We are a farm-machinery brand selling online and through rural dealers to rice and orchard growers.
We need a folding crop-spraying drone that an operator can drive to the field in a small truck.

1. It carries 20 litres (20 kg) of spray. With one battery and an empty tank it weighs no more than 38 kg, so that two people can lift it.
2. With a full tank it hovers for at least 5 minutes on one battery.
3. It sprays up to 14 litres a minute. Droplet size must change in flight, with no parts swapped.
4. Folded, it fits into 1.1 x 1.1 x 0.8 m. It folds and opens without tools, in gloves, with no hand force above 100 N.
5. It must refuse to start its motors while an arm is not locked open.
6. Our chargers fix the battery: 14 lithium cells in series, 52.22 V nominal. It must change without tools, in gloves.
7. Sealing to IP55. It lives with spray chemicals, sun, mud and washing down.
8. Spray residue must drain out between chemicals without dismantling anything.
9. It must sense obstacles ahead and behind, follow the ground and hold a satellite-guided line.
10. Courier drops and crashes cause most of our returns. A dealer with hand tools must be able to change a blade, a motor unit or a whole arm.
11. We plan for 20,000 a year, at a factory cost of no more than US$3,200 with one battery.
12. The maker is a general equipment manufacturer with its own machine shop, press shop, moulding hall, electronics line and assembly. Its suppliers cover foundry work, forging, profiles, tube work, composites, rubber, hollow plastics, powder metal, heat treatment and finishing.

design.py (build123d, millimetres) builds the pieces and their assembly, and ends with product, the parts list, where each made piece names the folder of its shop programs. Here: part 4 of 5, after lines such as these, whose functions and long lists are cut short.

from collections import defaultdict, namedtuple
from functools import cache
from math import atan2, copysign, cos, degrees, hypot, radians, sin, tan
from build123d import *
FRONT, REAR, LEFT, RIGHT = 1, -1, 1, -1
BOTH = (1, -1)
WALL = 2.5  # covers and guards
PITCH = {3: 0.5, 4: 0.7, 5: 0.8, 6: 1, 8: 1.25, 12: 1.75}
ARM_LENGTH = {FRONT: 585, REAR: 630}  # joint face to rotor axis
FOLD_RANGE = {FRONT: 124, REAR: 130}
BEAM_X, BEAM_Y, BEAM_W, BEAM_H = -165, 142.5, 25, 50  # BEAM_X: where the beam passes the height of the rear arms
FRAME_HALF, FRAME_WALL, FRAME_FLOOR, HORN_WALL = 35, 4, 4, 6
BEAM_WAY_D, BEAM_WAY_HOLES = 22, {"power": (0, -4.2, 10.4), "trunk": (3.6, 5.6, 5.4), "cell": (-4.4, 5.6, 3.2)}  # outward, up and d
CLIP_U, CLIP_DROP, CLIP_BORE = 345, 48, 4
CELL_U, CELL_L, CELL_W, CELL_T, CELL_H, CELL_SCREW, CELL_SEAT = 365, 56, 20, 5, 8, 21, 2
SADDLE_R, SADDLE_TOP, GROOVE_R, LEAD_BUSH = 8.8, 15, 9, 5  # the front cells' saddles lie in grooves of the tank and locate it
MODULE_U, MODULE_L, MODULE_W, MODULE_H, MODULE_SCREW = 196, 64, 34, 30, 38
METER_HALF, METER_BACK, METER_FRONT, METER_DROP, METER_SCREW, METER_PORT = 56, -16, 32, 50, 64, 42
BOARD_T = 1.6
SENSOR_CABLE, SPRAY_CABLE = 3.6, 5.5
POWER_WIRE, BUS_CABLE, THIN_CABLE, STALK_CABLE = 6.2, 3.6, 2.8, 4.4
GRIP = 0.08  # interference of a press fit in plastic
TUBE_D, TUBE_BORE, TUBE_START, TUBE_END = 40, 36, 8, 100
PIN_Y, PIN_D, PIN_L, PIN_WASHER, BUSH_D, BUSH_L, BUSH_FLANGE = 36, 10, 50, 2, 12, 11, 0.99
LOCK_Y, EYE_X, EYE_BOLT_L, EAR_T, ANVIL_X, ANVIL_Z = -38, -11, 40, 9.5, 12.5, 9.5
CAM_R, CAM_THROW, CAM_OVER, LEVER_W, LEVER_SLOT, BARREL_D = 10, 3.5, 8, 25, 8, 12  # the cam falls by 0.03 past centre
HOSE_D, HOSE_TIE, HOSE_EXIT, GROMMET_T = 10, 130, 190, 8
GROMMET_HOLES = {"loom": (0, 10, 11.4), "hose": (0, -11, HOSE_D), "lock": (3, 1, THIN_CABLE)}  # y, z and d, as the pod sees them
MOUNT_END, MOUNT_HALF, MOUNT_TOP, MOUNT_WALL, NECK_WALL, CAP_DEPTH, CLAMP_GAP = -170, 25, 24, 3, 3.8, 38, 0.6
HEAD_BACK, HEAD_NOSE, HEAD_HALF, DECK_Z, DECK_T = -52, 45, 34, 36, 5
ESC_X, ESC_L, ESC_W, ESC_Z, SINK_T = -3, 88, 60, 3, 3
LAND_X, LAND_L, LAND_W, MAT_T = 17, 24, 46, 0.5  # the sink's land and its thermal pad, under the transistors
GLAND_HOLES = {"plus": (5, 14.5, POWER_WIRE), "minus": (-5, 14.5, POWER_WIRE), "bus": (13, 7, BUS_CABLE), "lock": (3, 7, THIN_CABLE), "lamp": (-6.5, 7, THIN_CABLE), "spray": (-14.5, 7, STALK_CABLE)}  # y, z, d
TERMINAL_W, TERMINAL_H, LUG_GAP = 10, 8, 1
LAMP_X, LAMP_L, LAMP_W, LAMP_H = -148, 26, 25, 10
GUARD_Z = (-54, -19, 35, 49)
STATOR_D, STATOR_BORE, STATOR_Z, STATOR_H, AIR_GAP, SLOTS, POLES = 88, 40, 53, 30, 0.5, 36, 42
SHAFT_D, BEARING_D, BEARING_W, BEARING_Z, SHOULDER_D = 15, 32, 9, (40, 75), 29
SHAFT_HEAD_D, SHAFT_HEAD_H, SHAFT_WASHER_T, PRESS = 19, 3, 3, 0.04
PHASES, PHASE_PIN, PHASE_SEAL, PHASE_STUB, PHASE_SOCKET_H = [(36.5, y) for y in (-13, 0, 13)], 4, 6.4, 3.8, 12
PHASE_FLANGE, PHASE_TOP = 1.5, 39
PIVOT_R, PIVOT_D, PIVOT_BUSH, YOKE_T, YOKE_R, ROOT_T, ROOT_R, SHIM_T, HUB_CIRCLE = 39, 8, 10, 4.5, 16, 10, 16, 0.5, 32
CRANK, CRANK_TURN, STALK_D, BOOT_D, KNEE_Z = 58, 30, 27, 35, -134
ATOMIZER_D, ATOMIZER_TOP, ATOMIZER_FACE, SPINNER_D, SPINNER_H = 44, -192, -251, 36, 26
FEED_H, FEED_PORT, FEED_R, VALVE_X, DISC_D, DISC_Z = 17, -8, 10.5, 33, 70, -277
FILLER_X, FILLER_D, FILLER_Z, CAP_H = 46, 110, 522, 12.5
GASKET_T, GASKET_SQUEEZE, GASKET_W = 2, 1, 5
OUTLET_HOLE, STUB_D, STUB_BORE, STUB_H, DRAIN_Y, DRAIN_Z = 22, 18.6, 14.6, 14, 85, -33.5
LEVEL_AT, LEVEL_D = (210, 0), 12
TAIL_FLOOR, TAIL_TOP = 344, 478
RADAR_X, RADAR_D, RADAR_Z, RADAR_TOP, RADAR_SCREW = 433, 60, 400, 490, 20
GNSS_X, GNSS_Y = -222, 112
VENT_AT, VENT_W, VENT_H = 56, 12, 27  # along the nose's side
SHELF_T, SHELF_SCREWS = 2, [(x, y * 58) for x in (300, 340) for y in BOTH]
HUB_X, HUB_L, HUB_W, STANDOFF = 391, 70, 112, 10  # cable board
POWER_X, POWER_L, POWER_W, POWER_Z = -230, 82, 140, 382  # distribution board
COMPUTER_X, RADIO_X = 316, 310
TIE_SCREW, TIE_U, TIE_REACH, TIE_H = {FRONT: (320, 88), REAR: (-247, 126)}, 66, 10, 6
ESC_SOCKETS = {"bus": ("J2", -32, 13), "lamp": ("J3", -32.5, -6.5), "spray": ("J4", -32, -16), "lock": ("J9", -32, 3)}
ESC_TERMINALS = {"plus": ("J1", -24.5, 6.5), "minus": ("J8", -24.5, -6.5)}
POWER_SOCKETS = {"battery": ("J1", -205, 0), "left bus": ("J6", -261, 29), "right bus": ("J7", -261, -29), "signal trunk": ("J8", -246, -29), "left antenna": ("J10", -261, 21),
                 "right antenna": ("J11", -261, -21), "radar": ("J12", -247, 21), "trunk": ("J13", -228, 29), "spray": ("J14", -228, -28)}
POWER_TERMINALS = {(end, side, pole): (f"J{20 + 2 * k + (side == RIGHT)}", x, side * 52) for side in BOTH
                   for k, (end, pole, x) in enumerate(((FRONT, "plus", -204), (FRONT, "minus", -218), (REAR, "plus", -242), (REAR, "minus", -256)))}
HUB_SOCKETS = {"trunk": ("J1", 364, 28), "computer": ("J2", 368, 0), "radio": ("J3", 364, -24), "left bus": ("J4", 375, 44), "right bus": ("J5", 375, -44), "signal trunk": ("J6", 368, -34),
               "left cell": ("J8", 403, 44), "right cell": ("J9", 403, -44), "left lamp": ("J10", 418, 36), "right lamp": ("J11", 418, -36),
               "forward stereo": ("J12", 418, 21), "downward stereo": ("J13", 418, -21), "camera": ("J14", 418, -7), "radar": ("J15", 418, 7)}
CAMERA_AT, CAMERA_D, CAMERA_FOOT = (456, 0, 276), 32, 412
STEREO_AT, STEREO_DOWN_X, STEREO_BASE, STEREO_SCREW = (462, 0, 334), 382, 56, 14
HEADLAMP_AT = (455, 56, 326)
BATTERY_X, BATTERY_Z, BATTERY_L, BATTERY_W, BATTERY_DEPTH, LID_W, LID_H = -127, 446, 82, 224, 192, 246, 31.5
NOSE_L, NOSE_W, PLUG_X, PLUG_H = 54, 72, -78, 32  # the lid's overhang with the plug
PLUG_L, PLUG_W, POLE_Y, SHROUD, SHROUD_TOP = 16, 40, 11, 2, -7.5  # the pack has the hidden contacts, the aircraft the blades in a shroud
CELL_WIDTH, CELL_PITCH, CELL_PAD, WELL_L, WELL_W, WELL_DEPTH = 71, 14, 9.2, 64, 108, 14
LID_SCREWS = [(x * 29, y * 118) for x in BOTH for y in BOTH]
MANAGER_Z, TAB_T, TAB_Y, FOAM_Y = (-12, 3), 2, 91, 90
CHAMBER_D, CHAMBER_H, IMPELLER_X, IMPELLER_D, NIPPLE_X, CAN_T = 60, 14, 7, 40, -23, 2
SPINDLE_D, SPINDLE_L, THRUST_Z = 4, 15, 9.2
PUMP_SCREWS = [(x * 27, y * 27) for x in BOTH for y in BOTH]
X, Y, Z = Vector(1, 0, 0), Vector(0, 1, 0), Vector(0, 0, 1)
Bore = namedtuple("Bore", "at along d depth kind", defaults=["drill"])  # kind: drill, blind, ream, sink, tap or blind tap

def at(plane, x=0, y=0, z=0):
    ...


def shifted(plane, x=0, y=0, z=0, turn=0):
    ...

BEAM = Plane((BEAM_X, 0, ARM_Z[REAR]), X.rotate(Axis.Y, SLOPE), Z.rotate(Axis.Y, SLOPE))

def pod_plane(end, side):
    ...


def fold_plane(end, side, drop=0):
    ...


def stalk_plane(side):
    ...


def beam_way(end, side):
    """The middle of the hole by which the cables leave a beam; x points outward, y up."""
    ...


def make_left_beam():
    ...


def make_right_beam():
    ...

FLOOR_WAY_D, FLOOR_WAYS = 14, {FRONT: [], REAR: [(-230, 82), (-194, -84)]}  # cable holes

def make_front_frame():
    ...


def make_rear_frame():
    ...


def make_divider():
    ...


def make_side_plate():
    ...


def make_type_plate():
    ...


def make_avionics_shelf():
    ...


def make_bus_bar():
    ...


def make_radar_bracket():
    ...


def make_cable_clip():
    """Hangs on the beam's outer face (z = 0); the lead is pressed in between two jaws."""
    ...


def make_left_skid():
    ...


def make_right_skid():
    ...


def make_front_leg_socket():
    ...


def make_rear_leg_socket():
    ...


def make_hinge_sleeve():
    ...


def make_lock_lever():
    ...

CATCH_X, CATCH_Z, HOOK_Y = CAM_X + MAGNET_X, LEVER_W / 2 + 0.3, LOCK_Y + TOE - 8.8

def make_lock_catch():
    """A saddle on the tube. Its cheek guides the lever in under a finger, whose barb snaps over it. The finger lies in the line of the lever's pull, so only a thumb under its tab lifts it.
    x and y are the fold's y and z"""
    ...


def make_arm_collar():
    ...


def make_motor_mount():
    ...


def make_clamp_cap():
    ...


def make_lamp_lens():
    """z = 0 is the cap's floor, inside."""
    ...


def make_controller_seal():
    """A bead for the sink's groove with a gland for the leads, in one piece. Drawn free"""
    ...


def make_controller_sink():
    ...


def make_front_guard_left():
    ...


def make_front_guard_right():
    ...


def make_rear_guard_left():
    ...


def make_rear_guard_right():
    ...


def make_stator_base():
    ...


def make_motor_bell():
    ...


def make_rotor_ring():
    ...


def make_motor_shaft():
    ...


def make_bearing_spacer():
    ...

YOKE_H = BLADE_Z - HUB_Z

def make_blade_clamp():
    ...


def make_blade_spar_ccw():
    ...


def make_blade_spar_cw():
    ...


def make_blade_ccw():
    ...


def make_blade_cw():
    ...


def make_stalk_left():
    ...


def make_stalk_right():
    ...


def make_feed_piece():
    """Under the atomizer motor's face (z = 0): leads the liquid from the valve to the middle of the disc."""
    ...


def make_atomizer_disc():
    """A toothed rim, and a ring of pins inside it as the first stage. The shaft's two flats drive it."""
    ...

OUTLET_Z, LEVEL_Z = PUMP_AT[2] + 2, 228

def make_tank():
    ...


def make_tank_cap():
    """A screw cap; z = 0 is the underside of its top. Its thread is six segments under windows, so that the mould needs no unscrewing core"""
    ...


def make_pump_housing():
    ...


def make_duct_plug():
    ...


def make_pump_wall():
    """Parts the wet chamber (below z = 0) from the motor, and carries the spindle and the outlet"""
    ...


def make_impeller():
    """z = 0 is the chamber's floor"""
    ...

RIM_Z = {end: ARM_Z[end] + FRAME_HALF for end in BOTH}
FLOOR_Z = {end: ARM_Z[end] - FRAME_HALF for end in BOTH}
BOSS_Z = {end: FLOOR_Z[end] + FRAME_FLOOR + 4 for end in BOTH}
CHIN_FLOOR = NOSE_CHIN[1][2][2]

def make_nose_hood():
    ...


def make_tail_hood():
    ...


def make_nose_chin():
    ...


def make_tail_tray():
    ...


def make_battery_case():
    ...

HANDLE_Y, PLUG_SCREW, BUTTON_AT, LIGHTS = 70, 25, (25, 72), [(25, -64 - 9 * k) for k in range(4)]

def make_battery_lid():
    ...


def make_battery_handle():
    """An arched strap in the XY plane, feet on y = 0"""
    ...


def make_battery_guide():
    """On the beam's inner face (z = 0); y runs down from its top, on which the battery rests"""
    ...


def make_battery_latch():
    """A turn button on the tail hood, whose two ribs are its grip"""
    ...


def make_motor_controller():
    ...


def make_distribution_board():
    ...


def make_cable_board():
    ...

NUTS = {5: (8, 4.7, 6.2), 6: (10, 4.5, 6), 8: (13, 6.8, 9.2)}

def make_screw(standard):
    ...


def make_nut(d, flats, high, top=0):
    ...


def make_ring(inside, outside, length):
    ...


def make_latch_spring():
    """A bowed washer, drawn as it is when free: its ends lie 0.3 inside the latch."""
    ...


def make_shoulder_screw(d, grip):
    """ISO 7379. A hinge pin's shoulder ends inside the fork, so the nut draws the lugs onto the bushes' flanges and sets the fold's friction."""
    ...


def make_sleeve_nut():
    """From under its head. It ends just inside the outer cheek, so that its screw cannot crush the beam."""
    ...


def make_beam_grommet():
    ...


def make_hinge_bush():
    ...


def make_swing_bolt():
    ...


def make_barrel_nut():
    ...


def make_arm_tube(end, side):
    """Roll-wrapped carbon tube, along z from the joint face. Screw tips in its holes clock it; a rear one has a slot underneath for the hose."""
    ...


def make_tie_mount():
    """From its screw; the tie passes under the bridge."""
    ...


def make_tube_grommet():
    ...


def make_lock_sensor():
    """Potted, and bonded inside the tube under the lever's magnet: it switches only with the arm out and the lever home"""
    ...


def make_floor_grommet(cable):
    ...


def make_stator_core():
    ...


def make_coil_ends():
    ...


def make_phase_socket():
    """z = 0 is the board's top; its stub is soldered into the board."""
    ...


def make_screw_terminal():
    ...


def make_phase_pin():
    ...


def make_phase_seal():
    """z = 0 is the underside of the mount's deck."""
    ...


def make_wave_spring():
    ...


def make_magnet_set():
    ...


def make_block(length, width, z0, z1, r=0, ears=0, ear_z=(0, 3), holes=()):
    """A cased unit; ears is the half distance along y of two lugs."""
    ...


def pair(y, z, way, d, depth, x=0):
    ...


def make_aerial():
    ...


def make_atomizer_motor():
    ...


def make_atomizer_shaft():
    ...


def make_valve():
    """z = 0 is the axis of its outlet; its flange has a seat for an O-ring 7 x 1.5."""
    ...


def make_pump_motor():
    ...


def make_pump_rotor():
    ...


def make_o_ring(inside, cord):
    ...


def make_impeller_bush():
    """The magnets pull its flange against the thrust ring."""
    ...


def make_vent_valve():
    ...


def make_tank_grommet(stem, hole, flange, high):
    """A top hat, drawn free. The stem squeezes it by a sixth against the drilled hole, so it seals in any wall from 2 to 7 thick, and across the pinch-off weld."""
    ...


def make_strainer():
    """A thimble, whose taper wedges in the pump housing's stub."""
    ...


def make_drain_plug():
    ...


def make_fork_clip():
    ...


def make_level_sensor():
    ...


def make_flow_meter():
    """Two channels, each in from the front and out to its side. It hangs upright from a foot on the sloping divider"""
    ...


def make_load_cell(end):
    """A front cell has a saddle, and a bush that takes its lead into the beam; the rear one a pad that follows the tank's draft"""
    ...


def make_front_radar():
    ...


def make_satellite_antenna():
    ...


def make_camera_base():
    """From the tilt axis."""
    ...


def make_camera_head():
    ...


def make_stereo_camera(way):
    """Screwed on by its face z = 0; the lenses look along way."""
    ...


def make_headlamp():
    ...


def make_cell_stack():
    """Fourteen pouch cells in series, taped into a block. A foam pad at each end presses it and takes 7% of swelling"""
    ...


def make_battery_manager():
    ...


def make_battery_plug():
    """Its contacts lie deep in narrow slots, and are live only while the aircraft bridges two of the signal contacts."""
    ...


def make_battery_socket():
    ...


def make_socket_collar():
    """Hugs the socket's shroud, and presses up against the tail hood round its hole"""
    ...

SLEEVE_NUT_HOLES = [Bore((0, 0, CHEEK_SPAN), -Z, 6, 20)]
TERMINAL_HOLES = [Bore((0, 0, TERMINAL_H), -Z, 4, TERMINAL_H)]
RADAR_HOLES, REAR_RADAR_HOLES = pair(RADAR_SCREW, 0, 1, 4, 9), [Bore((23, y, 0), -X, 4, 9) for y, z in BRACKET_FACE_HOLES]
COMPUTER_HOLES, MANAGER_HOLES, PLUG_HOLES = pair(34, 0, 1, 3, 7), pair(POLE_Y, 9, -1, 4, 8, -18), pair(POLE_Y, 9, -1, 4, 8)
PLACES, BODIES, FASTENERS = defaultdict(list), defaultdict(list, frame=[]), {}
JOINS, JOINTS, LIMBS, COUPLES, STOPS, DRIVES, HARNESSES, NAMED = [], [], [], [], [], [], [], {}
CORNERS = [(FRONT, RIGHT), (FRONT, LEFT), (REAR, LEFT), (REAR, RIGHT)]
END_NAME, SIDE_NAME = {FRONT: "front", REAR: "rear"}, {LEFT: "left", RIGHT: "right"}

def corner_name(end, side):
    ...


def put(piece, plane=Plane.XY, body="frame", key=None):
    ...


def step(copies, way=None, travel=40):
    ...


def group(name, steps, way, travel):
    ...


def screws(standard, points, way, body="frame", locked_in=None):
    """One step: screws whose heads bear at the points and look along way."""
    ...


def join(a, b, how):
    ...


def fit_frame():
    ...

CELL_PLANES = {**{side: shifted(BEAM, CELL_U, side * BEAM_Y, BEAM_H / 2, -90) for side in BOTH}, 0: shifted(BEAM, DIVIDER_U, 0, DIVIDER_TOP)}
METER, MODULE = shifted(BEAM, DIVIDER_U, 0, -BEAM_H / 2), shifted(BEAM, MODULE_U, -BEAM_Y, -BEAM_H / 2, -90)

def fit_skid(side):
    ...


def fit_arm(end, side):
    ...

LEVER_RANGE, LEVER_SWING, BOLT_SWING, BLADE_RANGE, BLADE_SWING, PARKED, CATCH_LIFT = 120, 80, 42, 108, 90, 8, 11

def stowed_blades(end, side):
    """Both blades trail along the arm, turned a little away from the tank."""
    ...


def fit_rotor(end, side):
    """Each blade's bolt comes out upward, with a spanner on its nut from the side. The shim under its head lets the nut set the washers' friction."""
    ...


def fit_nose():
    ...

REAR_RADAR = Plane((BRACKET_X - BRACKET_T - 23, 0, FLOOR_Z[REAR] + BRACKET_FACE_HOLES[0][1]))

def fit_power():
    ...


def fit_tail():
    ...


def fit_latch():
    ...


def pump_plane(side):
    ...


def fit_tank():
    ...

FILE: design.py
def fit_battery():
    rim, name = Plane((BATTERY_X, 0, BATTERY_Z)), "battery"
    case, cells, manager = (put(piece, rim, name) for piece in ("Battery case", "Cell stack", "Battery manager"))
    lid = [step(put("Battery lid", rim, name)), step(put("Battery handle", Plane(at(rim, z=LID_H), Y, X), name), Z),
           screws("TAPPING 3.5x13", [at(rim, 0, y * HANDLE_Y, LID_H - WALL) for y in BOTH], -Z, name)]
    tabs = [put("Pole tab", shifted(rim, 0, y * TAB_Y, MANAGER_Z[0]), name) for y in BOTH]
    foam = [put("Foam block", shifted(rim, -8, y * FOAM_Y), name) for y in BOTH]
    pads = [put("Cell pad", shifted(rim, 0, y * (7 * CELL_PITCH - 0.1 + CELL_PAD / 2)), name) for y in BOTH]
    steps = [step(case), *group("cells", [step(cells), step(pads[0], Y), step(pads[1], -Y), step(tabs, Z), step(manager, Z), step(foam, Z)], Z, 200), step([put("Bus bar", shifted(rim, 0, y * POLE_Y, 9), name) for y in BOTH], Z),
             screws("ISO7380 M4x8", [at(rim, -18, y * POLE_Y, 11) for y in BOTH], Z, name), step(put("Battery plug", shifted(rim, PLUG_X), name), -Z),
             screws("ISO7380 M4x8", [at(rim, PLUG_X, y * POLE_Y, 11) for y in BOTH], Z, name), *group("battery lid", lid, Z, 50),
             screws("TAPPING 2.9x13", [at(rim, x, y, -WALL) for x, y in LID_SCREWS] + [at(rim, PLUG_X, y * PLUG_SCREW, -WALL - 2) for y in BOTH], -Z, name)]
    for tab, block, cushion in zip(tabs, foam, pads):
        join(cushion, cells, "glue")
        join(tab, cells, "solder")
        join(manager, tab, "solder")
        join(block, manager, "glue")
    # Its weight seats it and the latch keeps it in; only when unlatched is it lifted by hand
    JOINTS.append({"name": name, "type": "slide", "on": "frame", "moves": name, "at": rim.origin, "axis": Z, "range": [0, 260], "comes_out": True, "holds_by": "hand", "after": {"battery latch": -90}})
    STOPS.append({"joint": name, "at": 0, "between": [case, "Battery guide-1"]})
    return group("battery pack", steps, Z, 280)


ORDER = [*fit_frame(), *fit_power(), *fit_skid(LEFT), *fit_skid(RIGHT), *(s for corner in CORNERS for s in fit_arm(*corner)), *fit_nose(), *fit_tail(), *fit_tank(),
         *(s for corner in CORNERS for s in fit_rotor(*corner)), *fit_battery(), *fit_latch()]


# VBAT  52.2 V from the battery, through its own switch, fuse and plug to the distribution board: 140 A in hover at 58 kg, 155 A late in the flight, 350 A for seconds.
#       Each motor controller 37 A with losses (88 A peak) by ring lugs and AWG8, and 39 A in each phase by plug pins and AWG8; the spray module and its two pumps 4.6 A behind F2.
#       On a controller, atomizer (3.8 A, on two contacts a pole) and valve lie behind F1, the lamp behind F2, and the board's own converter behind F3, whose 12 V and 3.3 V feed nothing outside but the lock sensor, through a resistor.
# VNOSE The same behind F7, 0.7 A to the cable board: its three converters and the headlamps.
# +12V  From converters of 1 A: one for the rear radar and antennas and one for the cameras, each load behind a resettable fuse, and one for the front radar.
# VFLT  12 V for the flight computer and radio, through two diodes from two converters that feed nothing else, one on each board.
# The flight bus (CAN, 500 kbit/s, screened) joins only computer, radio and the four controllers; each of these also has a throttle line as its reserve.
# A second bus joins battery manager, radars, antennas, cameras, cable board and spray module. Pictures go by coax: the pilot's to the radio, the stereo pairs' to the computer.
# Lift motors: six transistors and three shunts each, no encoder or brake. Valves, lamps and lock sensors: their arm's controller, which will not start until all four report their locks shut.
# Front load cells: the cable board. Rear load cell, level sensor and flow meter: the spray module.
# There is no stop button on the aircraft: the battery's switch cuts everything, the remote's stop key halts all motors, the controllers stop when commands time out, and the valves shut without power.

BUS = [("+12V", "red"), ("GND", "black"), ("CANH", "yellow"), ("CANL", "green")]
BRIDGE = [("+3V3", "red"), ("GND", "black"), ("CELL_P", "green"), ("CELL_N", "white")]
FLIGHT_BUS = [("FLIGHT_H", "white"), ("FLIGHT_L", "blue")]
THROTTLES = {corner: "PWM_" + corner_name(*corner).upper().replace(" ", "_") for corner in CORNERS}


def on_board(copy, sockets, name, **more):
    return {"board": copy, "ref": sockets[name][0], "keyed": "a coloured sleeve and its length", **more}


def on_unit(copy, point, out, by="lead", **more):
    return {"on": copy, "by": by, "at": point, "out": out, **more}


def power_end(name, **more):
    return on_board("Distribution board-1", POWER_SOCKETS, name, **more)


def hub_end(name, **more):
    return on_board("Cable board-1", HUB_SOCKETS, name, **more)


def over_power(name, z=412, dy=0):
    return Vector(POWER_SOCKETS[name][1], POWER_SOCKETS[name][2] + dy, z)


def over_hub(name, z=382, dx=0, dy=0):
    return Vector(HUB_SOCKETS[name][1] + dx, HUB_SOCKETS[name][2] + dy, z)


def wires(nets, size, amps, a="a", b="b"):
    return [[net, f"{a}.{k}", f"{b}.{k}", f"{size} {colour} silicone", amps if colour in ("red", "black", "orange") else 0.05] for k, (net, colour) in enumerate(nets, 1)]


def cores(nets, amps=0.02):
    return [[net, str(k), str(k), colour, amps] for k, (net, colour) in enumerate(nets, 1)]


def branch(name):
    """The second bus, with the fused supply of that socket."""
    return [("V_" + name.upper().replace(" ", "_"), "red"), *BUS[1:]]


def lug(board_copy, name, top, out, up):
    """A ring lug R8-4 to JIS C 2805, for 6.6 to 10.5 mm2 on an M4 screw."""
    terminal = NAMED["Screw terminal", (board_copy, name)]
    return on_unit(terminal, top + up * TERMINAL_H, out, "ring M4", row=up, after=terminal, mm2=10)


def in_beam_way(end, side, hole, along=0):
    outward, up, _ = BEAM_WAY_HOLES[hole]
    return at(beam_way(end, side), outward, up) + X * along


def through_beam(side, hole):
    return {END_NAME[end]: {"by": NAMED["Beam grommet", (end, side)], "at": in_beam_way(end, side, hole), "along": X} for end in BOTH}


def harness(name, after, ends, runs, holds=None, **content):
    HARNESSES.append({"name": name, "after": after, "ends": ends, "holds": holds or {}, "runs": runs, **content})


def lead(name, after, a, b, way, nets=BUS, size="AWG26", amps=0.4, **cover):
    """Loose wires; way is the cut length, and then the points that they are led by."""
    harness(name, after, {"a": a, "b": b}, [{"via": ["a", *way, "b"], **cover}], wires=wires(nets, size, amps))


def line(name, after, a, b, way, kind, d, holds=None, **more):
    harness(name, after, {"a": a, "b": b}, [["a", *way, "b"]], holds, cables=[{"kind": kind, "d": d, "from": "a", "to": "b", **more}])


def under_beam(side, across, d):
    return {"tie": NAMED["Tie mount", side], "at": at(BEAM, TIE_U - TIE_REACH, side * (BEAM_Y + across), -(BEAM_H + d) / 2 - TIE_H), "along": BEAM.x_dir}


def through_floor(name, place):
    return {"by": name + " cable grommet-1", "at": (*place, FLOOR_Z[REAR] + FRAME_FLOOR / 2), "along": Z}


def through_tube(key, hole):
    pod = pod_plane(*key)
    return {"by": NAMED["Tube grommet", key], "at": at(pod, -TUBE_END - GROMMET_T / 2, *GROMMET_HOLES[hole][:2]), "along": pod.x_dir}


def in_gland(pod, hole):
    return [at(pod, HEAD_BACK + x, *GLAND_HOLES[hole][:2]) for x in (-4, 5)]


def on_tie(end, side, across, d):
    return {"tie": NAMED["Tie mount", (end, side)], "at": (TIE_SCREW[end][0] + across, side * (TIE_SCREW[end][1] - TIE_REACH), BOSS_Z[end] + TIE_H + d / 2), "along": Y * side,
            "after": f"@{corner_name(end, side)} arm"}


def wire_arm_loom(end, side):
    """Supply, screened flight bus and aerial cross the hinge as one bundle. A front arm is fed through the beam on its own side, 140 mm from the compass. The lugs unscrew, and pass every hole."""
    name, key, pod, fold, socket = corner_name(end, side), (end, side), pod_plane(end, side), fold_plane(end, side), SIDE_NAME[side] + " bus"
    esc = NAMED["Motor controller", key]
    ends, runs = {"bus": on_board(esc, ESC_SOCKETS, "bus", after=esc, fitted_in_place=True)}, [["grommet", 66, *in_gland(pod, "bus"), "bus"]]
    cables = [{"kind": "4x0.14 screened twisted-pair PUR cable", "d": BUS_CABLE, "from": "hub", "to": "bus", "cores": cores([(THROTTLES[key] + ">PWM", "brown"), ("GND>REF", "black"), *FLIGHT_BUS])}]
    for pole, length in zip(ESC_TERMINALS, (104, 112) if end == FRONT else (54, 54)):
        ends[pole + " in"] = lug("Distribution board-1", (end, side, pole), Vector(*POWER_TERMINALS[end, side, pole][1:], POWER_Z + BOARD_T), Y * side, Z)
        ends[pole] = lug(esc, pole, at(pod, *ESC_TERMINALS[pole][1:], ESC_Z + BOARD_T), -pod.x_dir, pod.z_dir)
        runs += [[pole + " in", length, "rear" if end == FRONT else "tie"], ["grommet", 72, *in_gland(pod, pole), pole]]
    over_hinge = [at(fold, -15), at(fold, 40), "grommet"]
    if end == FRONT:
        aerial = NAMED["Rod aerial", key]
        ends.update(hub=hub_end(socket, after="@avionics"), aerial=on_unit(aerial, at(pod, z=GUARD_Z[0] + 11), pod.z_dir, after=aerial),
                    radio=on_unit("Radio module-1", (TIE_SCREW[end][0], side * 26, BOSS_Z[end] + 9), Y * side, "SMA", after="Radio module-1", fitted_in_place=True))
        holds = {**through_beam(side, "power"), "tie": on_tie(end, side, 0, 5), "fork": {"at": (320, side * 160, 325), "along": (0.2, side, 0.1)}}
        runs += [["rear", 472, at(BEAM, 200, side * BEAM_Y, -8), "front"], ["front", 54, (308, side * 144, 314), "fork"], ["tie", 98, (332, side * 118, 305), "fork"], ["fork", 610, (310, side * 190, 316), *over_hinge],
                 ["hub", 205, over_hub(socket, 388, -8, side * 14), (340, side * 76, 362), (328, side * 72, 338), (322, side * 42, 322), (320, side * 50, 298), "tie"],
                 ["radio", 40, "tie"], ["grommet", 132, at(pod, -70, 8, -10), at(pod, -25, 0, -20), "aerial"]]
        cables.append({"kind": "coax RG178", "d": 1.8, "from": "radio", "to": "aerial"})
    else:
        ends["hub"], holds = power_end(socket), {"tie": on_tie(end, side, 0, 11.4)}
        runs += [["hub", 118, over_power(socket, 412, side * 16), (-262, side * 75, 407), "tie"], ["tie", 710, (-236, side * 158, 416), (-219, side * 188, 410), *over_hinge]]
    harness(name + " arm loom", f"@{name} arm", ends, runs, {**holds, "grommet": through_tube(key, "loom")}, cables=cables,
            wires=[[net, pole + " in.1", pole + ".1", f"AWG8 {colour} silicone", 41] for net, pole, colour in (("VBAT", "plus", "red"), ("GND", "minus", "black"))])


def wire_arm(end, side):
    name, key, pod, fold, hand = corner_name(end, side), (end, side), pod_plane(end, side), fold_plane(end, side), SIDE_NAME[side]
    esc, fitted = NAMED["Motor controller", key], f"@{name} arm"
    plugs = {socket: on_board(esc, ESC_SOCKETS, socket, after=esc, fitted_in_place=True) for socket in ESC_SOCKETS}
    tails = {}
    for phase, (x, y) in zip("UVW", PHASES):
        tails[phase] = on_unit(NAMED["Stator coil ends", key], at(pod, x, y, STATOR_Z - 4), -pod.z_dir)
        tails[phase + " pin"] = on_unit(NAMED["Phase pin", (key, y)], at(pod, x, y, PHASE_TOP), pod.z_dir, "solder")
    harness(name + " phases", tails["W pin"]["on"], tails, [[phase, 9, phase + " pin"] for phase in "UVW"], wires=[["PHASE_" + phase, phase + ".1", phase + " pin.1", "AWG8 black silicone", 39] for phase in "UVW"])
    line(name + " lock", f"@{name} power head", on_unit(NAMED["Lock sensor", key], at(fold, CATCH_X + 9, 2.5 - TUBE_BORE / 2), fold.x_dir), plugs["lock"],
         [ARM_LENGTH[end] - 205, "grommet", 64, *in_gland(pod, "lock")], "3x0.08 PUR cable", THIN_CABLE, {"grommet": through_tube(key, "lock")},
         cores=cores([("V_HALL", "red"), ("GND", "black"), ("LOCK", "white")]))
    line(name + " lamp", f"@{name} cap", on_unit(NAMED["Arm lamp", key], at(pod, LAMP_X + LAMP_L / 2, 0, MOUNT_WALL - CAP_DEPTH + 3.5), pod.x_dir), plugs["lamp"],
         [122, at(pod, -100, -2, -30), at(pod, -78, -9, -8), *in_gland(pod, "lamp")], "2x0.14 PUR cable", THIN_CABLE, cores=cores([("V_LAMP", "red"), ("LAMP", "black")]))
    if end == FRONT:
        return
    stalk, meter = stalk_plane(side), Plane(METER.origin)
    face = shifted(stalk, -CRANK, 0, ATOMIZER_FACE)
    down = [*in_gland(pod, "spray")[::-1], at(pod, -74, -15, -8), at(pod, -55, -13, -25), at(pod, -22, -10, -30), at(stalk, -5, -6, -56), at(stalk, -5, -6, -128)]
    coil = {name: on_unit(NAMED["Spray valve", side], at(face, VALVE_X - 7.5, y, FEED_PORT + 24), face.z_dir) for name, y in (("valve plus", -2), ("valve minus", 2))}
    harness(hand + " atomizer", NAMED["Stalk right", side], {"a": plugs["spray"], "motor": on_unit(NAMED["Atomizer motor", side], at(face, z=SPINNER_H), face.z_dir), **coil},
            [{"via": ["a", 262, *down, "fork"], "cover": "shrink"}, ["fork", 80, "motor"], *(["fork", 85, at(stalk, -33, 0, -195), name] for name in coil)],
            {"fork": {"at": at(stalk, -24, 0, -160), "along": at(stalk, -5, 0, -8) - stalk.origin}},
            wires=wires(2 * [("GND", "black")] + 2 * [("VAUX", "orange")] + [("DISC", "white")], "AWG26", 1.9, b="motor")
            + [["VAUX", "a.6", "valve plus.1", "AWG24 red silicone", 0.07], ["VALVE", "a.8", "valve minus.1", "AWG24 blue silicone", 0.07]])
    line(hand + " arm hose", fitted, on_unit("Flow meter-1", at(meter, 0, side * METER_HALF, -METER_DROP), Y * side, "fitting"), on_unit(NAMED["Spray valve", side], at(face, VALVE_X, 0, FEED_PORT + 34), face.z_dir, "fitting"),
         [140, (-70, side * 120, 335), "beam", 310, (-195, side * 190, 358), at(fold, 30) - Z * 42, "tube", 415, at(fold, HOSE_EXIT) - Z * 19, at(fold, HOSE_EXIT + 35) - Z * 10, "grommet",
          310, at(pod, -45, 0, -17), at(pod, -10, 0, -32), at(stalk, 2, 0, -65), at(stalk, 2, 0, -125), at(stalk, -20, 0, -175)], "black PU hose 10x7.5", HOSE_D,
         {"beam": under_beam(side, 3.5, HOSE_D), "tube": {"tie": NAMED["Tube", key], "at": at(fold, HOSE_TIE) - Z * (TUBE_D + HOSE_D) / 2, "along": fold.x_dir}, "grommet": through_tube(key, "hose")})


def wire_body():
    rim = RIM_Z[FRONT]
    harness("trunk", "@avionics", {"a": power_end("trunk"), "b": hub_end("trunk", fitted_in_place=True)},
            [{"via": ["a", 160, over_power("trunk", 414, 14), (-212, 125, 420), "rear", 472, at(BEAM, 200, BEAM_Y, 9), "front", 215, (302, 125, 330), (305, 92, 355), (330, 50, 382), over_hub("trunk", 386, -10), "b"],
              "cover": "twisted"}], through_beam(LEFT, "trunk"), wires=wires([("VNOSE", "red"), BUS[1], ("+12V_FLIGHT", "orange"), BUS[1]], "AWG22", 0.8))
    line("signal trunk", "@avionics", power_end("signal trunk"), hub_end("signal trunk", fitted_in_place=True),
         [195, over_power("signal trunk", 424, -24), (-225, -115, 424), "rear", 472, at(BEAM, 200, -BEAM_Y, 9), "front", 225, (306, -125, 330), (305, -92, 356), (325, -60, 384), over_hub("signal trunk", 391, -16, -8)],
         "7x0.08 screened twisted-pair PUR cable", 4.2, through_beam(RIGHT, "trunk"),
         cores=cores([*BUS[2:], *FLIGHT_BUS, (THROTTLES[REAR, LEFT], "brown"), (THROTTLES[REAR, RIGHT], "grey"), BUS[1]]))
    lead("computer", "Cable board-1", on_unit("Flight computer-1", (COMPUTER_X + 8, 0, rim + SHELF_T + 20), Z, "JST GH 10", row=X), hub_end("computer"), [66, (347, 0, 388)],
         [("VFLT", "red"), *BUS[1:], *FLIGHT_BUS, *((net, "brown") for net in THROTTLES.values())], "AWG28")
    lead("radio", "@avionics", on_unit("Radio module-1", (RADIO_X + 22, -16, 296), X), hub_end("radio"), [125, (346, -22, 315), (344, -24, 347), over_hub("radio", dx=-10)], branch("radio")[:2] + FLIGHT_BUS)
    line("pilot's picture", "@chin", on_unit("Radio module-1", (RADIO_X + 22, 16, 296), X), on_unit("Camera gimbal-1", (CAMERA_FOOT, 9, CHIN_FLOOR + WALL + 9), Z, "SMA", after="Camera gimbal-1"),
         [300, (346, 22, 315), (344, 24, 347), (352, 16, 374), (390, 17, 376), (425, 14, 380), (436, 4, rim), (420, 8, 300)], "coax RG178", 1.8)
    for name, side, start, out, way in (("Forward", LEFT, (STEREO_AT[0] - 11, 8, rim - 18), -X, [205, (400, 45, 332), (368, 84, 348)]),
                                        ("Downward", RIGHT, (STEREO_DOWN_X - 4, -30, CHIN_FLOOR + WALL + 23), Z, [180, (378, -60, 315), (366, -84, 348)])):
        line(name.lower() + " pictures", "@chin", on_unit(name + " stereo camera-1", start, out), on_unit("Flight computer-1", (COMPUTER_X + 4, side * 39, rim + SHELF_T + 8), Y * side, "SMA"),
             [*way, (338, side * 92, 356)], "coax RG178", 1.8)
    lead("battery data", "Battery plug-1", on_unit("Battery manager-1", (BATTERY_X - 34, 0, BATTERY_Z + 2), -X), on_unit("Battery plug-1", (BATTERY_X + PLUG_X + PLUG_L / 2, 0, BATTERY_Z + 4), X, "JST GH 4", row=Y),
         [37], [*BUS[2:], ("SEATED_A", "white"), ("SEATED_B", "blue")], "AWG28")
    lead("front radar", "@nose hood", on_unit("Front radar-1", (RADAR_X, 0, RADAR_Z), -Z), hub_end("radar", after="@chin"),
         [125, (425, 0, 384), (390, -5, 385), (385, 12, 385), over_hub("radar", dx=-10)], branch("radar"), amps=0.85)
    lead("camera", "@chin", on_unit("Camera gimbal-1", (CAMERA_FOOT, 0, CHIN_FLOOR + WALL + 9), Z), hub_end("camera"), [160, (420, 0, 310), (436, 0, rim), over_hub("camera", 379, 9)], branch("camera"))
    lead("downward stereo", "@chin", on_unit("Downward stereo camera-1", (STEREO_DOWN_X, -20, CHIN_FLOOR + WALL + 23), Z), hub_end("downward stereo"),
         [160, (405, -24, 310), (436, -26, rim), over_hub("downward stereo", 379, 9)], branch("downward stereo"))
    lead("forward stereo", "Forward stereo camera-1", on_unit("Forward stereo camera-1", (STEREO_AT[0] - 11, 22, rim - 16), -X), hub_end("forward stereo"), [80, (436, 23, rim), over_hub("forward stereo", 379, 9)], branch("forward stereo"))
    line("rear radar", "Rear radar-1", on_unit("Rear radar-1", at(REAR_RADAR, -10, 42, 10), Y), power_end("radar", fitted_in_place=True), [60, "floor", 125, over_power("radar", 422, 24)],
         "4x0.14 PUR cable", SENSOR_CABLE, {"floor": through_floor("Sensor", FLOOR_WAYS[REAR][0])}, amps=0.4)
    for side, hand in SIDE_NAME.items():
        lead(hand + " headlamp", NAMED["Headlamp", side], on_unit(NAMED["Headlamp", side], (HEADLAMP_AT[0] - 18, side * HEADLAMP_AT[1], HEADLAMP_AT[2]), -X), hub_end(hand + " lamp"),
             [105, (424, side * 42, 330), (436, side * 30, rim), over_hub(hand + " lamp", 379, 9)], [("V_LAMPS", "red"), ("LAMPS", "black")], amps=0.06)
        lead(hand + " antenna", "@tail hood", on_unit(NAMED["Satellite antenna", side], (GNSS_X, side * GNSS_Y, TAIL_TOP - 10), -Z), power_end(hand + " antenna", after="Tail tray-1"),
             [205, (-235, side * 95, 450), (-290, side * 60, 455), over_power(hand + " antenna", 430)], branch(hand + " antenna"), amps=0.1, cover="twisted")
        lead(hand + " load cell", "@avionics", on_unit(NAMED["Load cell", side], at(BEAM, CELL_U + 9, side * BEAM_Y, BEAM_H / 2 - LEAD_BUSH), -BEAM.z_dir), hub_end(hand + " cell", fitted_in_place=True),
             [290, at(BEAM, 400, side * (BEAM_Y - 6), 7), in_beam_way(FRONT, side, "cell", -5), in_beam_way(FRONT, side, "cell", 5), (300, side * 115, 345), (370, side * 80, 375), over_hub(hand + " cell", dy=side * 12)],
             BRIDGE[:2] + [(f"{hand.upper()}_{net}", colour) for net, colour in BRIDGE[2:]], "AWG28", 0.01, cover="sleeve")


def wire_spray():
    def socket(end, across, depth, by="M8 4"):
        return on_unit("Spray module-1", at(MODULE, across, end * MODULE_L / 2, -depth), BEAM.x_dir * end, by, keyed="a coloured ring")

    meter, pump_top, sensor_cable = Plane(METER.origin), CHAMBER_H + CAN_T, "4x0.14 PUR cable"
    line("spray module", "@power board", socket(REAR, 8, 22, "lead"), power_end("spray", fitted_in_place=True),
         [118, "beam", 130, (-175, -115, 348), "floor", 125, (-215, -60, 426)], "4x0.5 PUR cable", SPRAY_CABLE,
         {"beam": under_beam(RIGHT, -4, SPRAY_CABLE), "floor": through_floor("Spray", FLOOR_WAYS[REAR][1])}, amps=4.6)
    line("spreader", "@tank", on_unit("Spray module-1", at(MODULE, 0, -24, -MODULE_H), -BEAM.z_dir), {"by": "open", "at": (26, -BEAM_Y, 130), "out": Z},
         [192, (-11, -BEAM_Y, 282), (3, -BEAM_Y, 240), (21, -BEAM_Y, 195)], "4x0.5 PUR cable", SPRAY_CABLE, amps=2.3)
    line("flow meter", "Spray module-1", on_unit("Flow meter-1", at(meter, 20, -METER_HALF, 6 - METER_DROP), -Y), socket(REAR, -8, 22), [115, (-65, -95, 325), (-72, -122, 333)], sensor_cable, SENSOR_CABLE, amps=0.2)
    line("rear load cell", "Spray module-1", on_unit(NAMED["Load cell", 0], at(CELL_PLANES[0], 0, -CELL_L / 2, 2.5), -Y), socket(REAR, 0, 11),
         [175, (-70, -70, 408), (-78, -105, 380), (-76, -130, 355)], "4x0.08 PUR cable", 2.8, amps=0.01)
    line("level sensor", "@tank", socket(FRONT, 8, 11), on_unit("Level sensor-1", (LEVEL_AT[0], -10, LEVEL_Z - 16), -Y), [95, "clip", 200, (200, -125, 255), (212, -60, 220)], sensor_cable, CLIP_BORE,
         {"clip": {"by": "Cable clip-1", "at": at(BEAM, CLIP_U, -BEAM_Y - BEAM_W / 2 - WALL - CLIP_BORE / 2, -CLIP_DROP), "along": BEAM.x_dir}}, amps=0.02)
    for side, hand in SIDE_NAME.items():
        floor = pump_plane(side)
        way = [115, (115, -132, 285), (122, -112, 262)] if side == RIGHT else [165, (112, -140, 275), (115, -105, 245), "motor", 275, (38, -60, 244), (48, 40, 252), (70, 108, 256), (100, 112, 258)]
        ties = {"motor": {"tie": NAMED["Tie mount", "pump"], "at": at(pump_plane(RIGHT), *PUMP_SCREWS[-1], pump_top + TIE_H + 4.2) - X * TIE_REACH, "along": -X}} if side == LEFT else {}
        line(hand + " pump", "@tank", socket(FRONT, -7 if side == RIGHT else 6, 23), on_unit(NAMED["Pump motor", side], at(floor, IMPELLER_X, side * 21, pump_top + 30), Y * side), way, "4x0.34 PUR cable", 4.4, ties, amps=2.3)
        line(hand + " pump hose", "@tank", on_unit(NAMED["Pump wall", side], at(floor, NIPPLE_X, 0, pump_top + 12), Z, "fitting"),
             on_unit("Flow meter-1", at(meter, METER_FRONT, side * METER_PORT, -METER_DROP), X, "fitting"), [150, (55, side * 56, 285)], "black PU hose 10x7.5", HOSE_D)


for corner in CORNERS:
    wire_arm_loom(*corner)
    wire_arm(*corner)
wire_body()
wire_spray()


# ---------------------------------------------------------------- The product

STATOR = "wound stator 88 x 30 of a brushless motor, 52 V 4600 W, 59 rpm/V, 36 slots, coated laminations of 0.2"
SPINNER = "sealed brushless atomizer motor with driver, 52 V 150 W"
PUMP_MOTOR = "brushless pump motor with driver and drive magnet, 52 V 120 W, 10000 rpm"
CAMERA = "pilot camera on a one-axis gimbal motor with magnetic encoder, 12 V 3 W"


def made(folder, material, finish, **more):
    return {"folder": folder, "material": material, "finish": finish, **more}


def unit(name, grams, finish, material="PC", threads=()):
    return {"bought": name, "grams": grams, "finish": finish, "material": material, "threads": list(threads)}


def male(d, start, end):
    return [{"male": True, "d": d, "pitch": PITCH[d], "from": start, "to": end}]


def tapped(holes):
    return [{"male": False, "d": h.d, "pitch": PITCH[h.d], "from": h.at, "to": Vector(h.at) + h.along * h.depth} for h in holes]


def copies(piece, shape):
    return [place * shape for place in PLACES[piece]]

def fasteners(piece):
    return copies(piece, make_screw(FASTENERS[piece]))


def spraying(turns):
    """Diagonal rotors turn the same way; pumps and discs run."""
    return {**{corner_name(end, side) + " rotor": -360 * turns * end * side for end, side in CORNERS},
            **{f"{name} {part}": 720 * turns for name in SIDE_NAME.values() for part in ("pump", "atomizer")}}


def each_arm(joint, value, ends=BOTH):
    return {f"{corner_name(end, side)} {joint}": value for end, side in CORNERS if end in ends}


STOWED = {joint: value + spraying(4).get(joint, 0) for corner in CORNERS for joint, value in stowed_blades(*corner).items()}
SHOW = [{"move": {**spraying(4), "camera tilt": 60}, "seconds": 3.5, "steady": True}, {"move": STOWED, "seconds": 0.8}, {"move": each_arm("catch", CATCH_LIFT), "seconds": 0.1},
        {"move": each_arm("lock", LEVER_SWING), "seconds": 0.3}, {"move": each_arm("swing bolt", BOLT_SWING), "seconds": 0.2}, *({"move": each_arm("fold", FOLD_RANGE[end], [end]), "seconds": 1} for end in BOTH)]

if __name__ == "__main__":
    assembly = Compound(children=[
        *copies("Left beam", make_left_beam()),  # Left beam
        *copies("Right beam", make_right_beam()),  # Right beam
        *copies("Divider", make_divider()),  # Divider
        *copies("Front frame", make_front_frame()),  # Front frame
        *copies("Rear frame", make_rear_frame()),  # Rear frame
        *copies("Side plate", make_side_plate()),  # Side plate
        *copies("Type plate", make_type_plate()),  # Type plate
        *copies("Avionics shelf", make_avionics_shelf()),  # Avionics shelf
        *copies("Radar bracket", make_radar_bracket()),  # Radar bracket
        *copies("Cable clip", make_cable_clip()),  # Cable clip
        *copies("Left skid", make_left_skid()),  # Left skid
        *copies("Right skid", make_right_skid()),  # Right skid
        *copies("Front leg socket", make_front_leg_socket()),  # Front leg socket
        *copies("Rear leg socket", make_rear_leg_socket()),  # Rear leg socket
        *copies("Hinge sleeve", make_hinge_sleeve()),  # Hinge sleeve
        *copies("Lock lever", make_lock_lever()),  # Lock lever
        *copies("Lock catch", make_lock_catch()),  # Lock catch
        *copies("Arm collar", make_arm_collar()),  # Arm collar
        *copies("Motor mount", make_motor_mount()),  # Motor mount
        *copies("Clamp cap", make_clamp_cap()),  # Clamp cap
        *copies("Red lens", make_lamp_lens()),  # Red lens
        *copies("Green lens", make_lamp_lens()),  # Green lens
        *copies("Controller sink", make_controller_sink()),  # Controller sink
        *copies("Controller seal", make_controller_seal()),  # Controller seal
        *copies("Front guard left", make_front_guard_left()),  # Front guard left
        *copies("Front guard right", make_front_guard_right()),  # Front guard right
        *copies("Rear guard left", make_rear_guard_left()),  # Rear guard left
        *copies("Rear guard right", make_rear_guard_right()),  # Rear guard right
        *copies("Stator base", make_stator_base()),  # Stator base
        *copies("Motor bell", make_motor_bell()),  # Motor bell
        *copies("Rotor ring", make_rotor_ring()),  # Rotor ring
        *copies("Motor shaft", make_motor_shaft()),  # Motor shaft
        *copies("Bearing spacer", make_bearing_spacer()),  # Bearing spacer
        *copies("Blade clamp", make_blade_clamp()),  # Blade clamp
        *copies("Blade ccw", make_blade_ccw()),  # Blade ccw
        *copies("Blade cw", make_blade_cw()),  # Blade cw
        *copies("Blade spar ccw", make_blade_spar_ccw()),  # Blade spar ccw
        *copies("Blade spar cw", make_blade_spar_cw()),  # Blade spar cw
        *copies("Stalk left", make_stalk_left()),  # Stalk left
        *copies("Stalk right", make_stalk_right()),  # Stalk right
        *copies("Feed piece", make_feed_piece()),  # Feed piece
        *copies("Atomizer disc", make_atomizer_disc()),  # Atomizer disc
        *copies("Tank", make_tank()),  # Tank
        *copies("Tank cap", make_tank_cap()),  # Tank cap
        *copies("Pump housing", make_pump_housing()),  # Pump housing
        *copies("Duct plug", make_duct_plug()),  # Duct plug
        *copies("Pump wall", make_pump_wall()),  # Pump wall
        *copies("Impeller", make_impeller()),  # Impeller
        *copies("Nose hood", make_nose_hood()),  # Nose hood
        *copies("Nose chin", make_nose_chin()),  # Nose chin
        *copies("Tail hood", make_tail_hood()),  # Tail hood
        *copies("Tail tray", make_tail_tray()),  # Tail tray
        *copies("Socket collar", make_socket_collar()),  # Socket collar
        *copies("Vent membrane", make_block(VENT_W + 8, VENT_H + 4, -0.5, 0, 2)),  # Vent membrane
        *copies("Battery case", make_battery_case()),  # Battery case
        *copies("Battery lid", make_battery_lid()),  # Battery lid
        *copies("Battery handle", make_battery_handle()),  # Battery handle
        *copies("Battery guide", make_battery_guide()),  # Battery guide
        *copies("Battery latch", make_battery_latch()),  # Battery latch
        *copies("Bus bar", make_bus_bar()),  # Bus bar
        *copies("Motor controller", make_motor_controller()),  # Motor controller
        *copies("Distribution board", make_distribution_board()),  # Distribution board
        *copies("Cable board", make_cable_board()),  # Cable board
        *copies("Front left arm tube", make_arm_tube(FRONT, LEFT)),  # Front left arm tube
        *copies("Front right arm tube", make_arm_tube(FRONT, RIGHT)),  # Front right arm tube
        *copies("Rear left arm tube", make_arm_tube(REAR, LEFT)),  # Rear left arm tube
        *copies("Rear right arm tube", make_arm_tube(REAR, RIGHT)),  # Rear right arm tube
        *copies("Tube grommet", make_tube_grommet()),  # Tube grommet
        *copies("Beam grommet", make_beam_grommet()),  # Beam grommet
        *copies("Sensor cable grommet", make_floor_grommet(SENSOR_CABLE)),  # Sensor cable grommet
        *copies("Spray cable grommet", make_floor_grommet(SPRAY_CABLE)),  # Spray cable grommet
        *copies("Tie mount", make_tie_mount()),  # Tie mount
        *copies("Sleeve nut", make_sleeve_nut()),  # Sleeve nut
        *copies("Beam washer", make_ring(6.4, 18, 1.6)),  # Beam washer
        *copies("Hinge pin", make_shoulder_screw(PIN_D, PIN_L)),  # Hinge pin
        *copies("Hinge washer", make_ring(10.5, 20, PIN_WASHER)),  # Hinge washer
        *copies("Hinge bush", make_hinge_bush()),  # Hinge bush
        *copies("Swing bolt", make_swing_bolt()),  # Swing bolt
        *copies("Barrel nut", make_barrel_nut()),  # Barrel nut
        *copies("Swing bolt pin", make_ring(0, 6 + PRESS, 20)),  # Swing bolt pin
        *copies("Lock magnet", make_ring(0, 6, 3)),  # Lock magnet
        *copies("Lock sensor", make_lock_sensor()),  # Lock sensor
        *copies("Stator core", make_stator_core()),  # Stator core
        *copies("Stator coil ends", make_coil_ends()),  # Stator coil ends
        *copies("Phase pin", make_phase_pin()),  # Phase pin
        *copies("Phase seal", make_phase_seal()),  # Phase seal
        *copies("Phase socket", make_phase_socket()),  # Phase socket
        *copies("Screw terminal", make_screw_terminal()),  # Screw terminal
        *copies("Blanking plug", make_ring(0, STALK_CABLE, 9)),  # Blanking plug
        *copies("Rotor magnets", make_magnet_set()),  # Rotor magnets
        *copies("Bearing outer ring", make_ring(21, BEARING_D, BEARING_W)),  # Bearing outer ring
        *copies("Bearing inner ring", make_ring(SHAFT_D, 20.4, BEARING_W)),  # Bearing inner ring
        *copies("Bearing wave spring", make_wave_spring()),  # Bearing wave spring
        *copies("Shaft washer", make_ring(6.4, 17, SHAFT_WASHER_T)),  # Shaft washer
        *copies("Thermal pad", make_block(LAND_L, LAND_W, 0, MAT_T, 2)),  # Thermal pad
        *copies("Arm lamp", make_block(LAMP_L, LAMP_W, 0, 4, 5)),  # Arm lamp
        *copies("Rod aerial", make_aerial()),  # Rod aerial
        *copies("Blade bush", make_ring(PIVOT_D + 0.02, PIVOT_BUSH + GRIP, ROOT_T - 0.2)),  # Blade bush
        *copies("Blade washer", make_ring(PIVOT_D + 0.3, 28, SHIM_T)),  # Blade washer
        *copies("Blade bolt", make_shoulder_screw(PIVOT_D, 2 * YOKE_H)),  # Blade bolt
        *copies("Blade bolt shim", make_ring(PIVOT_D + 0.1, 14, SHIM_T)),  # Blade bolt shim
        *copies("Atomizer motor", make_atomizer_motor()),  # Atomizer motor
        *copies("Atomizer shaft", make_atomizer_shaft()),  # Atomizer shaft
        *copies("Spray valve", make_valve()),  # Spray valve
        *copies("Pump motor", make_pump_motor()),  # Pump motor
        *copies("Pump rotor", make_pump_rotor()),  # Pump rotor
        *copies("Impeller magnet", make_ring(14, 30, 5.5)),  # Impeller magnet
        *copies("Pump spindle", make_ring(0, SPINDLE_D, SPINDLE_L)),  # Pump spindle
        *copies("Valve seal", make_o_ring(7, 1.5)),  # Valve seal
        *copies("Outlet seal", make_tank_grommet(STUB_D, OUTLET_HOLE, 27, 2)),  # Outlet seal
        *copies("Impeller bush", make_impeller_bush()),  # Impeller bush
        *copies("Thrust ring", make_ring(SPINDLE_D + 0.1, 10, 1)),  # Thrust ring
        *copies("Vent valve", make_vent_valve()),  # Vent valve
        *copies("Sensor grommet", make_tank_grommet(LEVEL_D, LEVEL_D + 4, 24, 1.5)),  # Sensor grommet
        *copies("Pump seal", make_o_ring(CHAMBER_D, 2)),  # Pump seal
        *copies("Strainer", make_strainer()),  # Strainer
        *copies("Drain plug", make_drain_plug()),  # Drain plug
        *copies("Fork clip", make_fork_clip()),  # Fork clip
        *copies("Cap gasket", make_ring(FILLER_D - 2 * GASKET_W, FILLER_D, GASKET_T + GASKET_SQUEEZE)),  # Cap gasket
        *copies("Level sensor", make_level_sensor()),  # Level sensor
        *copies("Flow meter", make_flow_meter()),  # Flow meter
        *copies("Front load cell", make_load_cell(FRONT)),  # Front load cell
        *copies("Rear load cell", make_load_cell(REAR)),  # Rear load cell
        *copies("Spray module", make_block(MODULE_W, MODULE_L, 0, -MODULE_H, 4, MODULE_SCREW, (0, -4), pair(MODULE_SCREW, 0, -1, 4.5, 4))),  # Spray module
        *copies("Flight computer", make_block(40, 78, 0, 20, 4, holes=COMPUTER_HOLES)),  # Flight computer
        *copies("Radio module", make_block(44, 52, 0, 22, 4, 34, holes=pair(34, 0, 1, 4.5, 3))),  # Radio module
        *copies("Board spacer", make_nut(3, 5.5, STANDOFF)),  # Board spacer
        *copies("Front radar", make_front_radar()),  # Front radar
        *copies("Rear radar", make_block(46, 84, -34, 34, 6, holes=REAR_RADAR_HOLES)),  # Rear radar
        *copies("Satellite antenna", make_satellite_antenna()),  # Satellite antenna
        *copies("Antenna nut", make_nut(12, 18, 6)),  # Antenna nut
        *copies("Camera gimbal", make_camera_base()),  # Camera gimbal
        *copies("Camera head", make_camera_head()),  # Camera head
        *copies("Forward stereo camera", make_stereo_camera(X)),  # Forward stereo camera
        *copies("Downward stereo camera", make_stereo_camera(Z)),  # Downward stereo camera
        *copies("Headlamp", make_headlamp()),  # Headlamp
        *copies("Cell stack", make_cell_stack()),  # Cell stack
        *copies("Battery manager", make_battery_manager()),  # Battery manager
        *copies("Pole tab", make_block(44, 10, -TAB_T, 0)),  # Pole tab
        *copies("Foam block", make_block(48, 24, MANAGER_Z[1], LID_H - WALL)),  # Foam block
        *copies("Cell pad", make_block(60, CELL_PAD, 5 - BATTERY_DEPTH, -17)),  # Cell pad
        *copies("Battery plug", make_battery_plug()),  # Battery plug
        *copies("Battery socket", make_battery_socket()),  # Battery socket
        *copies("Latch wave washer", make_latch_spring()),  # Latch wave washer
        *copies("Latch washer", make_ring(3.7, 15, 1)),  # Latch washer
        *copies("Blade nut", make_nut(6, *NUTS[6])),  # Blade nut
        *copies("Lock nut M5", make_nut(5, *NUTS[5])),  # Lock nut M5
        *copies("Lock nut M8", make_nut(8, *NUTS[8])),  # Lock nut M8
        *fasteners("Button screw M3x4"),  # Button screw M3x4
        *fasteners("Button screw M3x6"),  # Button screw M3x6
        *fasteners("Button screw M3x8"),  # Button screw M3x8
        *fasteners("Button screw M4x10"),  # Button screw M4x10
        *fasteners("Button screw M4x6"),  # Button screw M4x6
        *fasteners("Button screw M4x8"),  # Button screw M4x8
        *fasteners("Button screw M5x12"),  # Button screw M5x12
        *fasteners("Button screw M5x35"),  # Button screw M5x35
        *fasteners("Button screw M5x40"),  # Button screw M5x40
        *fasteners("Button screw M5x8"),  # Button screw M5x8
        *fasteners("Button screw M6x12"),  # Button screw M6x12
        *fasteners("Cap screw M4x12"),  # Cap screw M4x12
        *fasteners("Cap screw M5x30"),  # Cap screw M5x30
        *fasteners("Cap screw M6x16"),  # Cap screw M6x16
        *fasteners("Button screw M6x16"),  # Button screw M6x16
        *fasteners("Set screw M5x8"),  # Set screw M5x8
        *fasteners("Set screw M8x12"),  # Set screw M8x12
        *fasteners("Tapping screw 2.9x13"),  # Tapping screw 2.9x13
        *fasteners("Tapping screw 2.9x9.5"),  # Tapping screw 2.9x9.5
        *fasteners("Tapping screw 3.5x13"),  # Tapping screw 3.5x13
    ])

    product = {
        "name": "Folding crop-spraying quadcopter, 20 L",
        "yearly": 20000,
        "pieces": {
            "Left beam": made("left_beam", "aluminium 6063-T6", "#232b33 paint"),
            "Right beam": made("right_beam", "aluminium 6063-T6", "#232b33 paint"),
            "Divider": made("divider", "aluminium 6063-T6", "#232b33 paint"),
            "Front frame": made("front_frame", "aluminium A380", "#232b33 paint"),
            "Rear frame": made("rear_frame", "aluminium A380", "#232b33 paint"),
            "Side plate": made("side_plate", "aluminium 5052-H32", "#232b33 paint"),
            "Type plate": made("type_plate", "aluminium 5052-H32", "#232b33 paint"),
            "Avionics shelf": made("avionics_shelf", "aluminium 5052-H32", "aluminium"),
            "Radar bracket": made("radar_bracket", "aluminium 5052-H32", "#232b33 paint"),
            "Cable clip": made("cable_clip", "PA6", "#1c1f22 plastic"),
            "Left skid": made("left_skid", "aluminium 6061-T6", "#232b33 paint"),
            "Right skid": made("right_skid", "aluminium 6061-T6", "#232b33 paint"),
            "Front leg socket": made("front_leg_socket", "aluminium A380", "#232b33 paint"),
            "Rear leg socket": made("rear_leg_socket", "aluminium A380", "#232b33 paint"),
            "Hinge sleeve": made("hinge_sleeve", "aluminium A380", "#232b33 paint"),
            "Lock lever": made("lock_lever", "sintered steel", "blackened steel"),
            "Lock catch": made("lock_catch", "PA6", "#1c1f22 plastic"),
            "Arm collar": made("arm_collar", "rubber EPDM", "black rubber"),
            "Motor mount": made("motor_mount", "aluminium A380", "#46525c paint"),
            "Clamp cap": made("clamp_cap", "aluminium A380", "#46525c paint"),
            "Red lens": made("lamp_lens", "PC", "#ff4a68 plastic"),
            "Green lens": made("lamp_lens", "PC", "#2fe65c plastic"),
            "Controller sink": made("controller_sink", "aluminium A380", "aluminium"),
            "Controller seal": made("controller_seal", "silicone", "black rubber"),
            "Front guard left": made("front_guard_left", "PA6-GF30", "#39434d plastic"),
            "Front guard right": made("front_guard_right", "PA6-GF30", "#39434d plastic"),
            "Rear guard left": made("rear_guard_left", "PA6-GF30", "#39434d plastic"),
            "Rear guard right": made("rear_guard_right", "PA6-GF30", "#39434d plastic"),
            "Stator base": made("stator_base", "aluminium A380", "aluminium"),
            "Motor bell": made("motor_bell", "aluminium A380", "#232b33 paint"),
            "Rotor ring": made("rotor_ring", "mild steel S235", "#39434d paint"),
            "Motor shaft": made("motor_shaft", "stainless steel 420", "steel"),
            "Bearing spacer": made("bearing_spacer", "stainless steel 304", "steel"),
            "Blade clamp": made("blade_clamp", "aluminium A380", "#232b33 paint"),
            "Blade ccw": made("blade_ccw", "PA6-GF30", "#1c1f22 plastic"),
            "Blade cw": made("blade_cw", "PA6-GF30", "#1c1f22 plastic"),
            "Blade spar ccw": made("blade_spar_ccw", "PA6-GF30", "#1c1f22 plastic"),
            "Blade spar cw": made("blade_spar_cw", "PA6-GF30", "#1c1f22 plastic"),
            "Stalk left": made("stalk_left", "PA6-GF30", "#2b333b plastic"),
            "Stalk right": made("stalk_right", "PA6-GF30", "#2b333b plastic"),
            "Feed piece": made("feed_piece", "PP-GF30", "#2b333b plastic"),
            "Atomizer disc": made("atomizer_disc", "acetal (POM)", "#1c1f22 plastic"),
            "Tank": made("tank", "HDPE", "#d9a583 plastic"),
            "Tank cap": made("tank_cap", "PP", "#1c1f22 plastic"),
            "Pump housing": made("pump_housing", "PP-GF30", "#1c1f22 plastic"),
            "Duct plug": made("duct_plug", "PP-GF30", "#1c1f22 plastic"),
            "Pump wall": made("pump_wall", "PP-GF30", "#1c1f22 plastic"),
            "Impeller": made("impeller", "PP-GF30", "#d8d4c8 plastic"),
            "Nose hood": made("nose_hood", "PC-ABS", "#7d8a92 plastic"),
            "Nose chin": made("nose_chin", "PC-ABS", "#66737a plastic"),
            "Tail hood": made("tail_hood", "PC-ABS", "#7d8a92 plastic"),
            "Tail tray": made("tail_tray", "PC-ABS", "#66737a plastic"),
            "Socket collar": made("socket_collar", "silicone", "black rubber"),
            "Vent membrane": unit("self-adhesive water-repellent polyester vent mesh 20 x 31", 0.3, "black plastic", "PET"),
            "Battery case": made("battery_case", "PC-ABS V0", "#39434d plastic"),
            "Battery lid": made("battery_lid", "PC-ABS V0", "#39434d plastic"),
            "Battery handle": made("battery_handle", "PA6-GF30", "#1c1f22 plastic"),
            "Battery guide": made("battery_guide", "PA6-GF30", "#1c1f22 plastic"),
            "Battery latch": made("battery_latch", "PA6-GF30", "#1c1f22 plastic"),
            "Bus bar": made("bus_bar", "copper", "tin"),
            "Motor controller": made("motor_controller", "FR4", "green"),
            "Distribution board": made("distribution_board", "FR4", "black"),
            "Cable board": made("cable_board", "FR4", "green"),
            "Front left arm tube": unit("roll-wrapped carbon tube 40 x 36, cut to length, front left", 178, "#2a323a plastic", "carbon fibre"),
            "Front right arm tube": unit("roll-wrapped carbon tube 40 x 36, cut to length, front right", 178, "#2a323a plastic", "carbon fibre"),
            "Rear left arm tube": unit("roll-wrapped carbon tube 40 x 36, cut to length, rear left", 195, "#2a323a plastic", "carbon fibre"),
            "Rear right arm tube": unit("roll-wrapped carbon tube 40 x 36, cut to length, rear right", 195, "#2a323a plastic", "carbon fibre"),
            "Tube grommet": unit("slit rubber grommet 36 with three holes", 8, "black rubber", "rubber EPDM"),
            "Beam grommet": unit("slit rubber grommet 22 with three holes", 2, "black rubber", "rubber EPDM"),
            "Sensor cable grommet": unit("sealing grommet for a cable 3.6, hole 14, wall 4", 1, "black rubber", "rubber EPDM"),
            "Spray cable grommet": unit("sealing grommet for a cable 5.5, hole 14, wall 4", 1, "black rubber", "rubber EPDM"),
            "Tie mount": unit("screw-on cable tie mount M4", 1, "black plastic", "PA6"),
            "Sleeve nut": unit("stainless sleeve nut M6, ground shank 10 h7, flat head 14 with hexagon socket", 20, "steel", "stainless steel 303", tapped(SLEEVE_NUT_HOLES)),
            "Beam washer": unit("stainless washer ISO 7093 M6, black", 3, "blackened steel", "stainless steel 304"),
            "Hinge pin": unit("stainless shoulder screw ISO 7379 10 x 50, M8", 45, "steel", "stainless steel 304", male(8, (0, 0, -PIN_L), (0, 0, -PIN_L - 13))),
            "Hinge washer": {"bought": "ISO7089 M10"},
            "Hinge bush": unit("flanged polymer plain bearing 10 x 12 x 12", 1, "#d8c98a plastic", "acetal (POM)"),
            "Swing bolt": unit("eye bolt DIN 444 M6 x 40, A4-70", 13, "steel", "stainless steel 316", male(6, (EYE_BOLT_L - 18, 0, 0), (EYE_BOLT_L, 0, 0))),
            "Barrel nut": unit("barrel nut M6, 12 x 25, class 10, zinc flake", 19, "steel", "alloy steel 42CrMo4", tapped([Bore((-BARREL_D / 2, 0, 0), X, 6, BARREL_D)])),
            "Swing bolt pin": unit("knurled dowel pin 6 x 20, hardened stainless", 4, "steel", "stainless steel 420"),
            "Lock magnet": {"bought": "MAGNET 6x3"},
            "Lock sensor": unit("potted flat Hall switch 3.3 V, with lead", 2, "black plastic", "PBT-GF30"),
            "Stator core": unit(STATOR, 720, "steel", "electrical steel M270-35A"),
            "Stator coil ends": unit(STATOR, 70, "copper", "copper"),
            "Phase pin": unit("4 mm contact pin with collar and solder cup, 90 A", 4, "gold", "brass C360"),
            "Phase seal": unit("flanged insulating bush 4 x 6.4 x 7", 0.3, "black plastic", "PBT-GF30"),
            "Phase socket": unit("4 mm socket contact with spring lamellae, for boards, 90 A", 3, "gold", "brass C360"),
            "Screw terminal": unit("screw terminal M4 for boards, 85 A", 6, "tin", "brass C360", tapped(TERMINAL_HOLES)),
            "Blanking plug": unit("cable gland blanking plug 4.4 x 9", 0.2, "black plastic", "PA6"),
            "Rotor magnets": unit("42-pole NdFeB N42SH rotor magnet set of the brushless motor, 93 x 89 x 30", 115, "nickel", "NdFeB"),
            "Bearing outer ring": {"bought": "BEARING 6002"},
            "Bearing inner ring": {"bought": "BEARING 6002"},
            "Bearing wave spring": {**unit("bearing preload wave washer 31.4 x 26, 90 N at 1.5", 1, "steel", "stainless spring steel 301"), "flexible": True},
            "Shaft washer": unit("thick stainless washer DIN 7349 M6", 5, "steel", "stainless steel 304"),
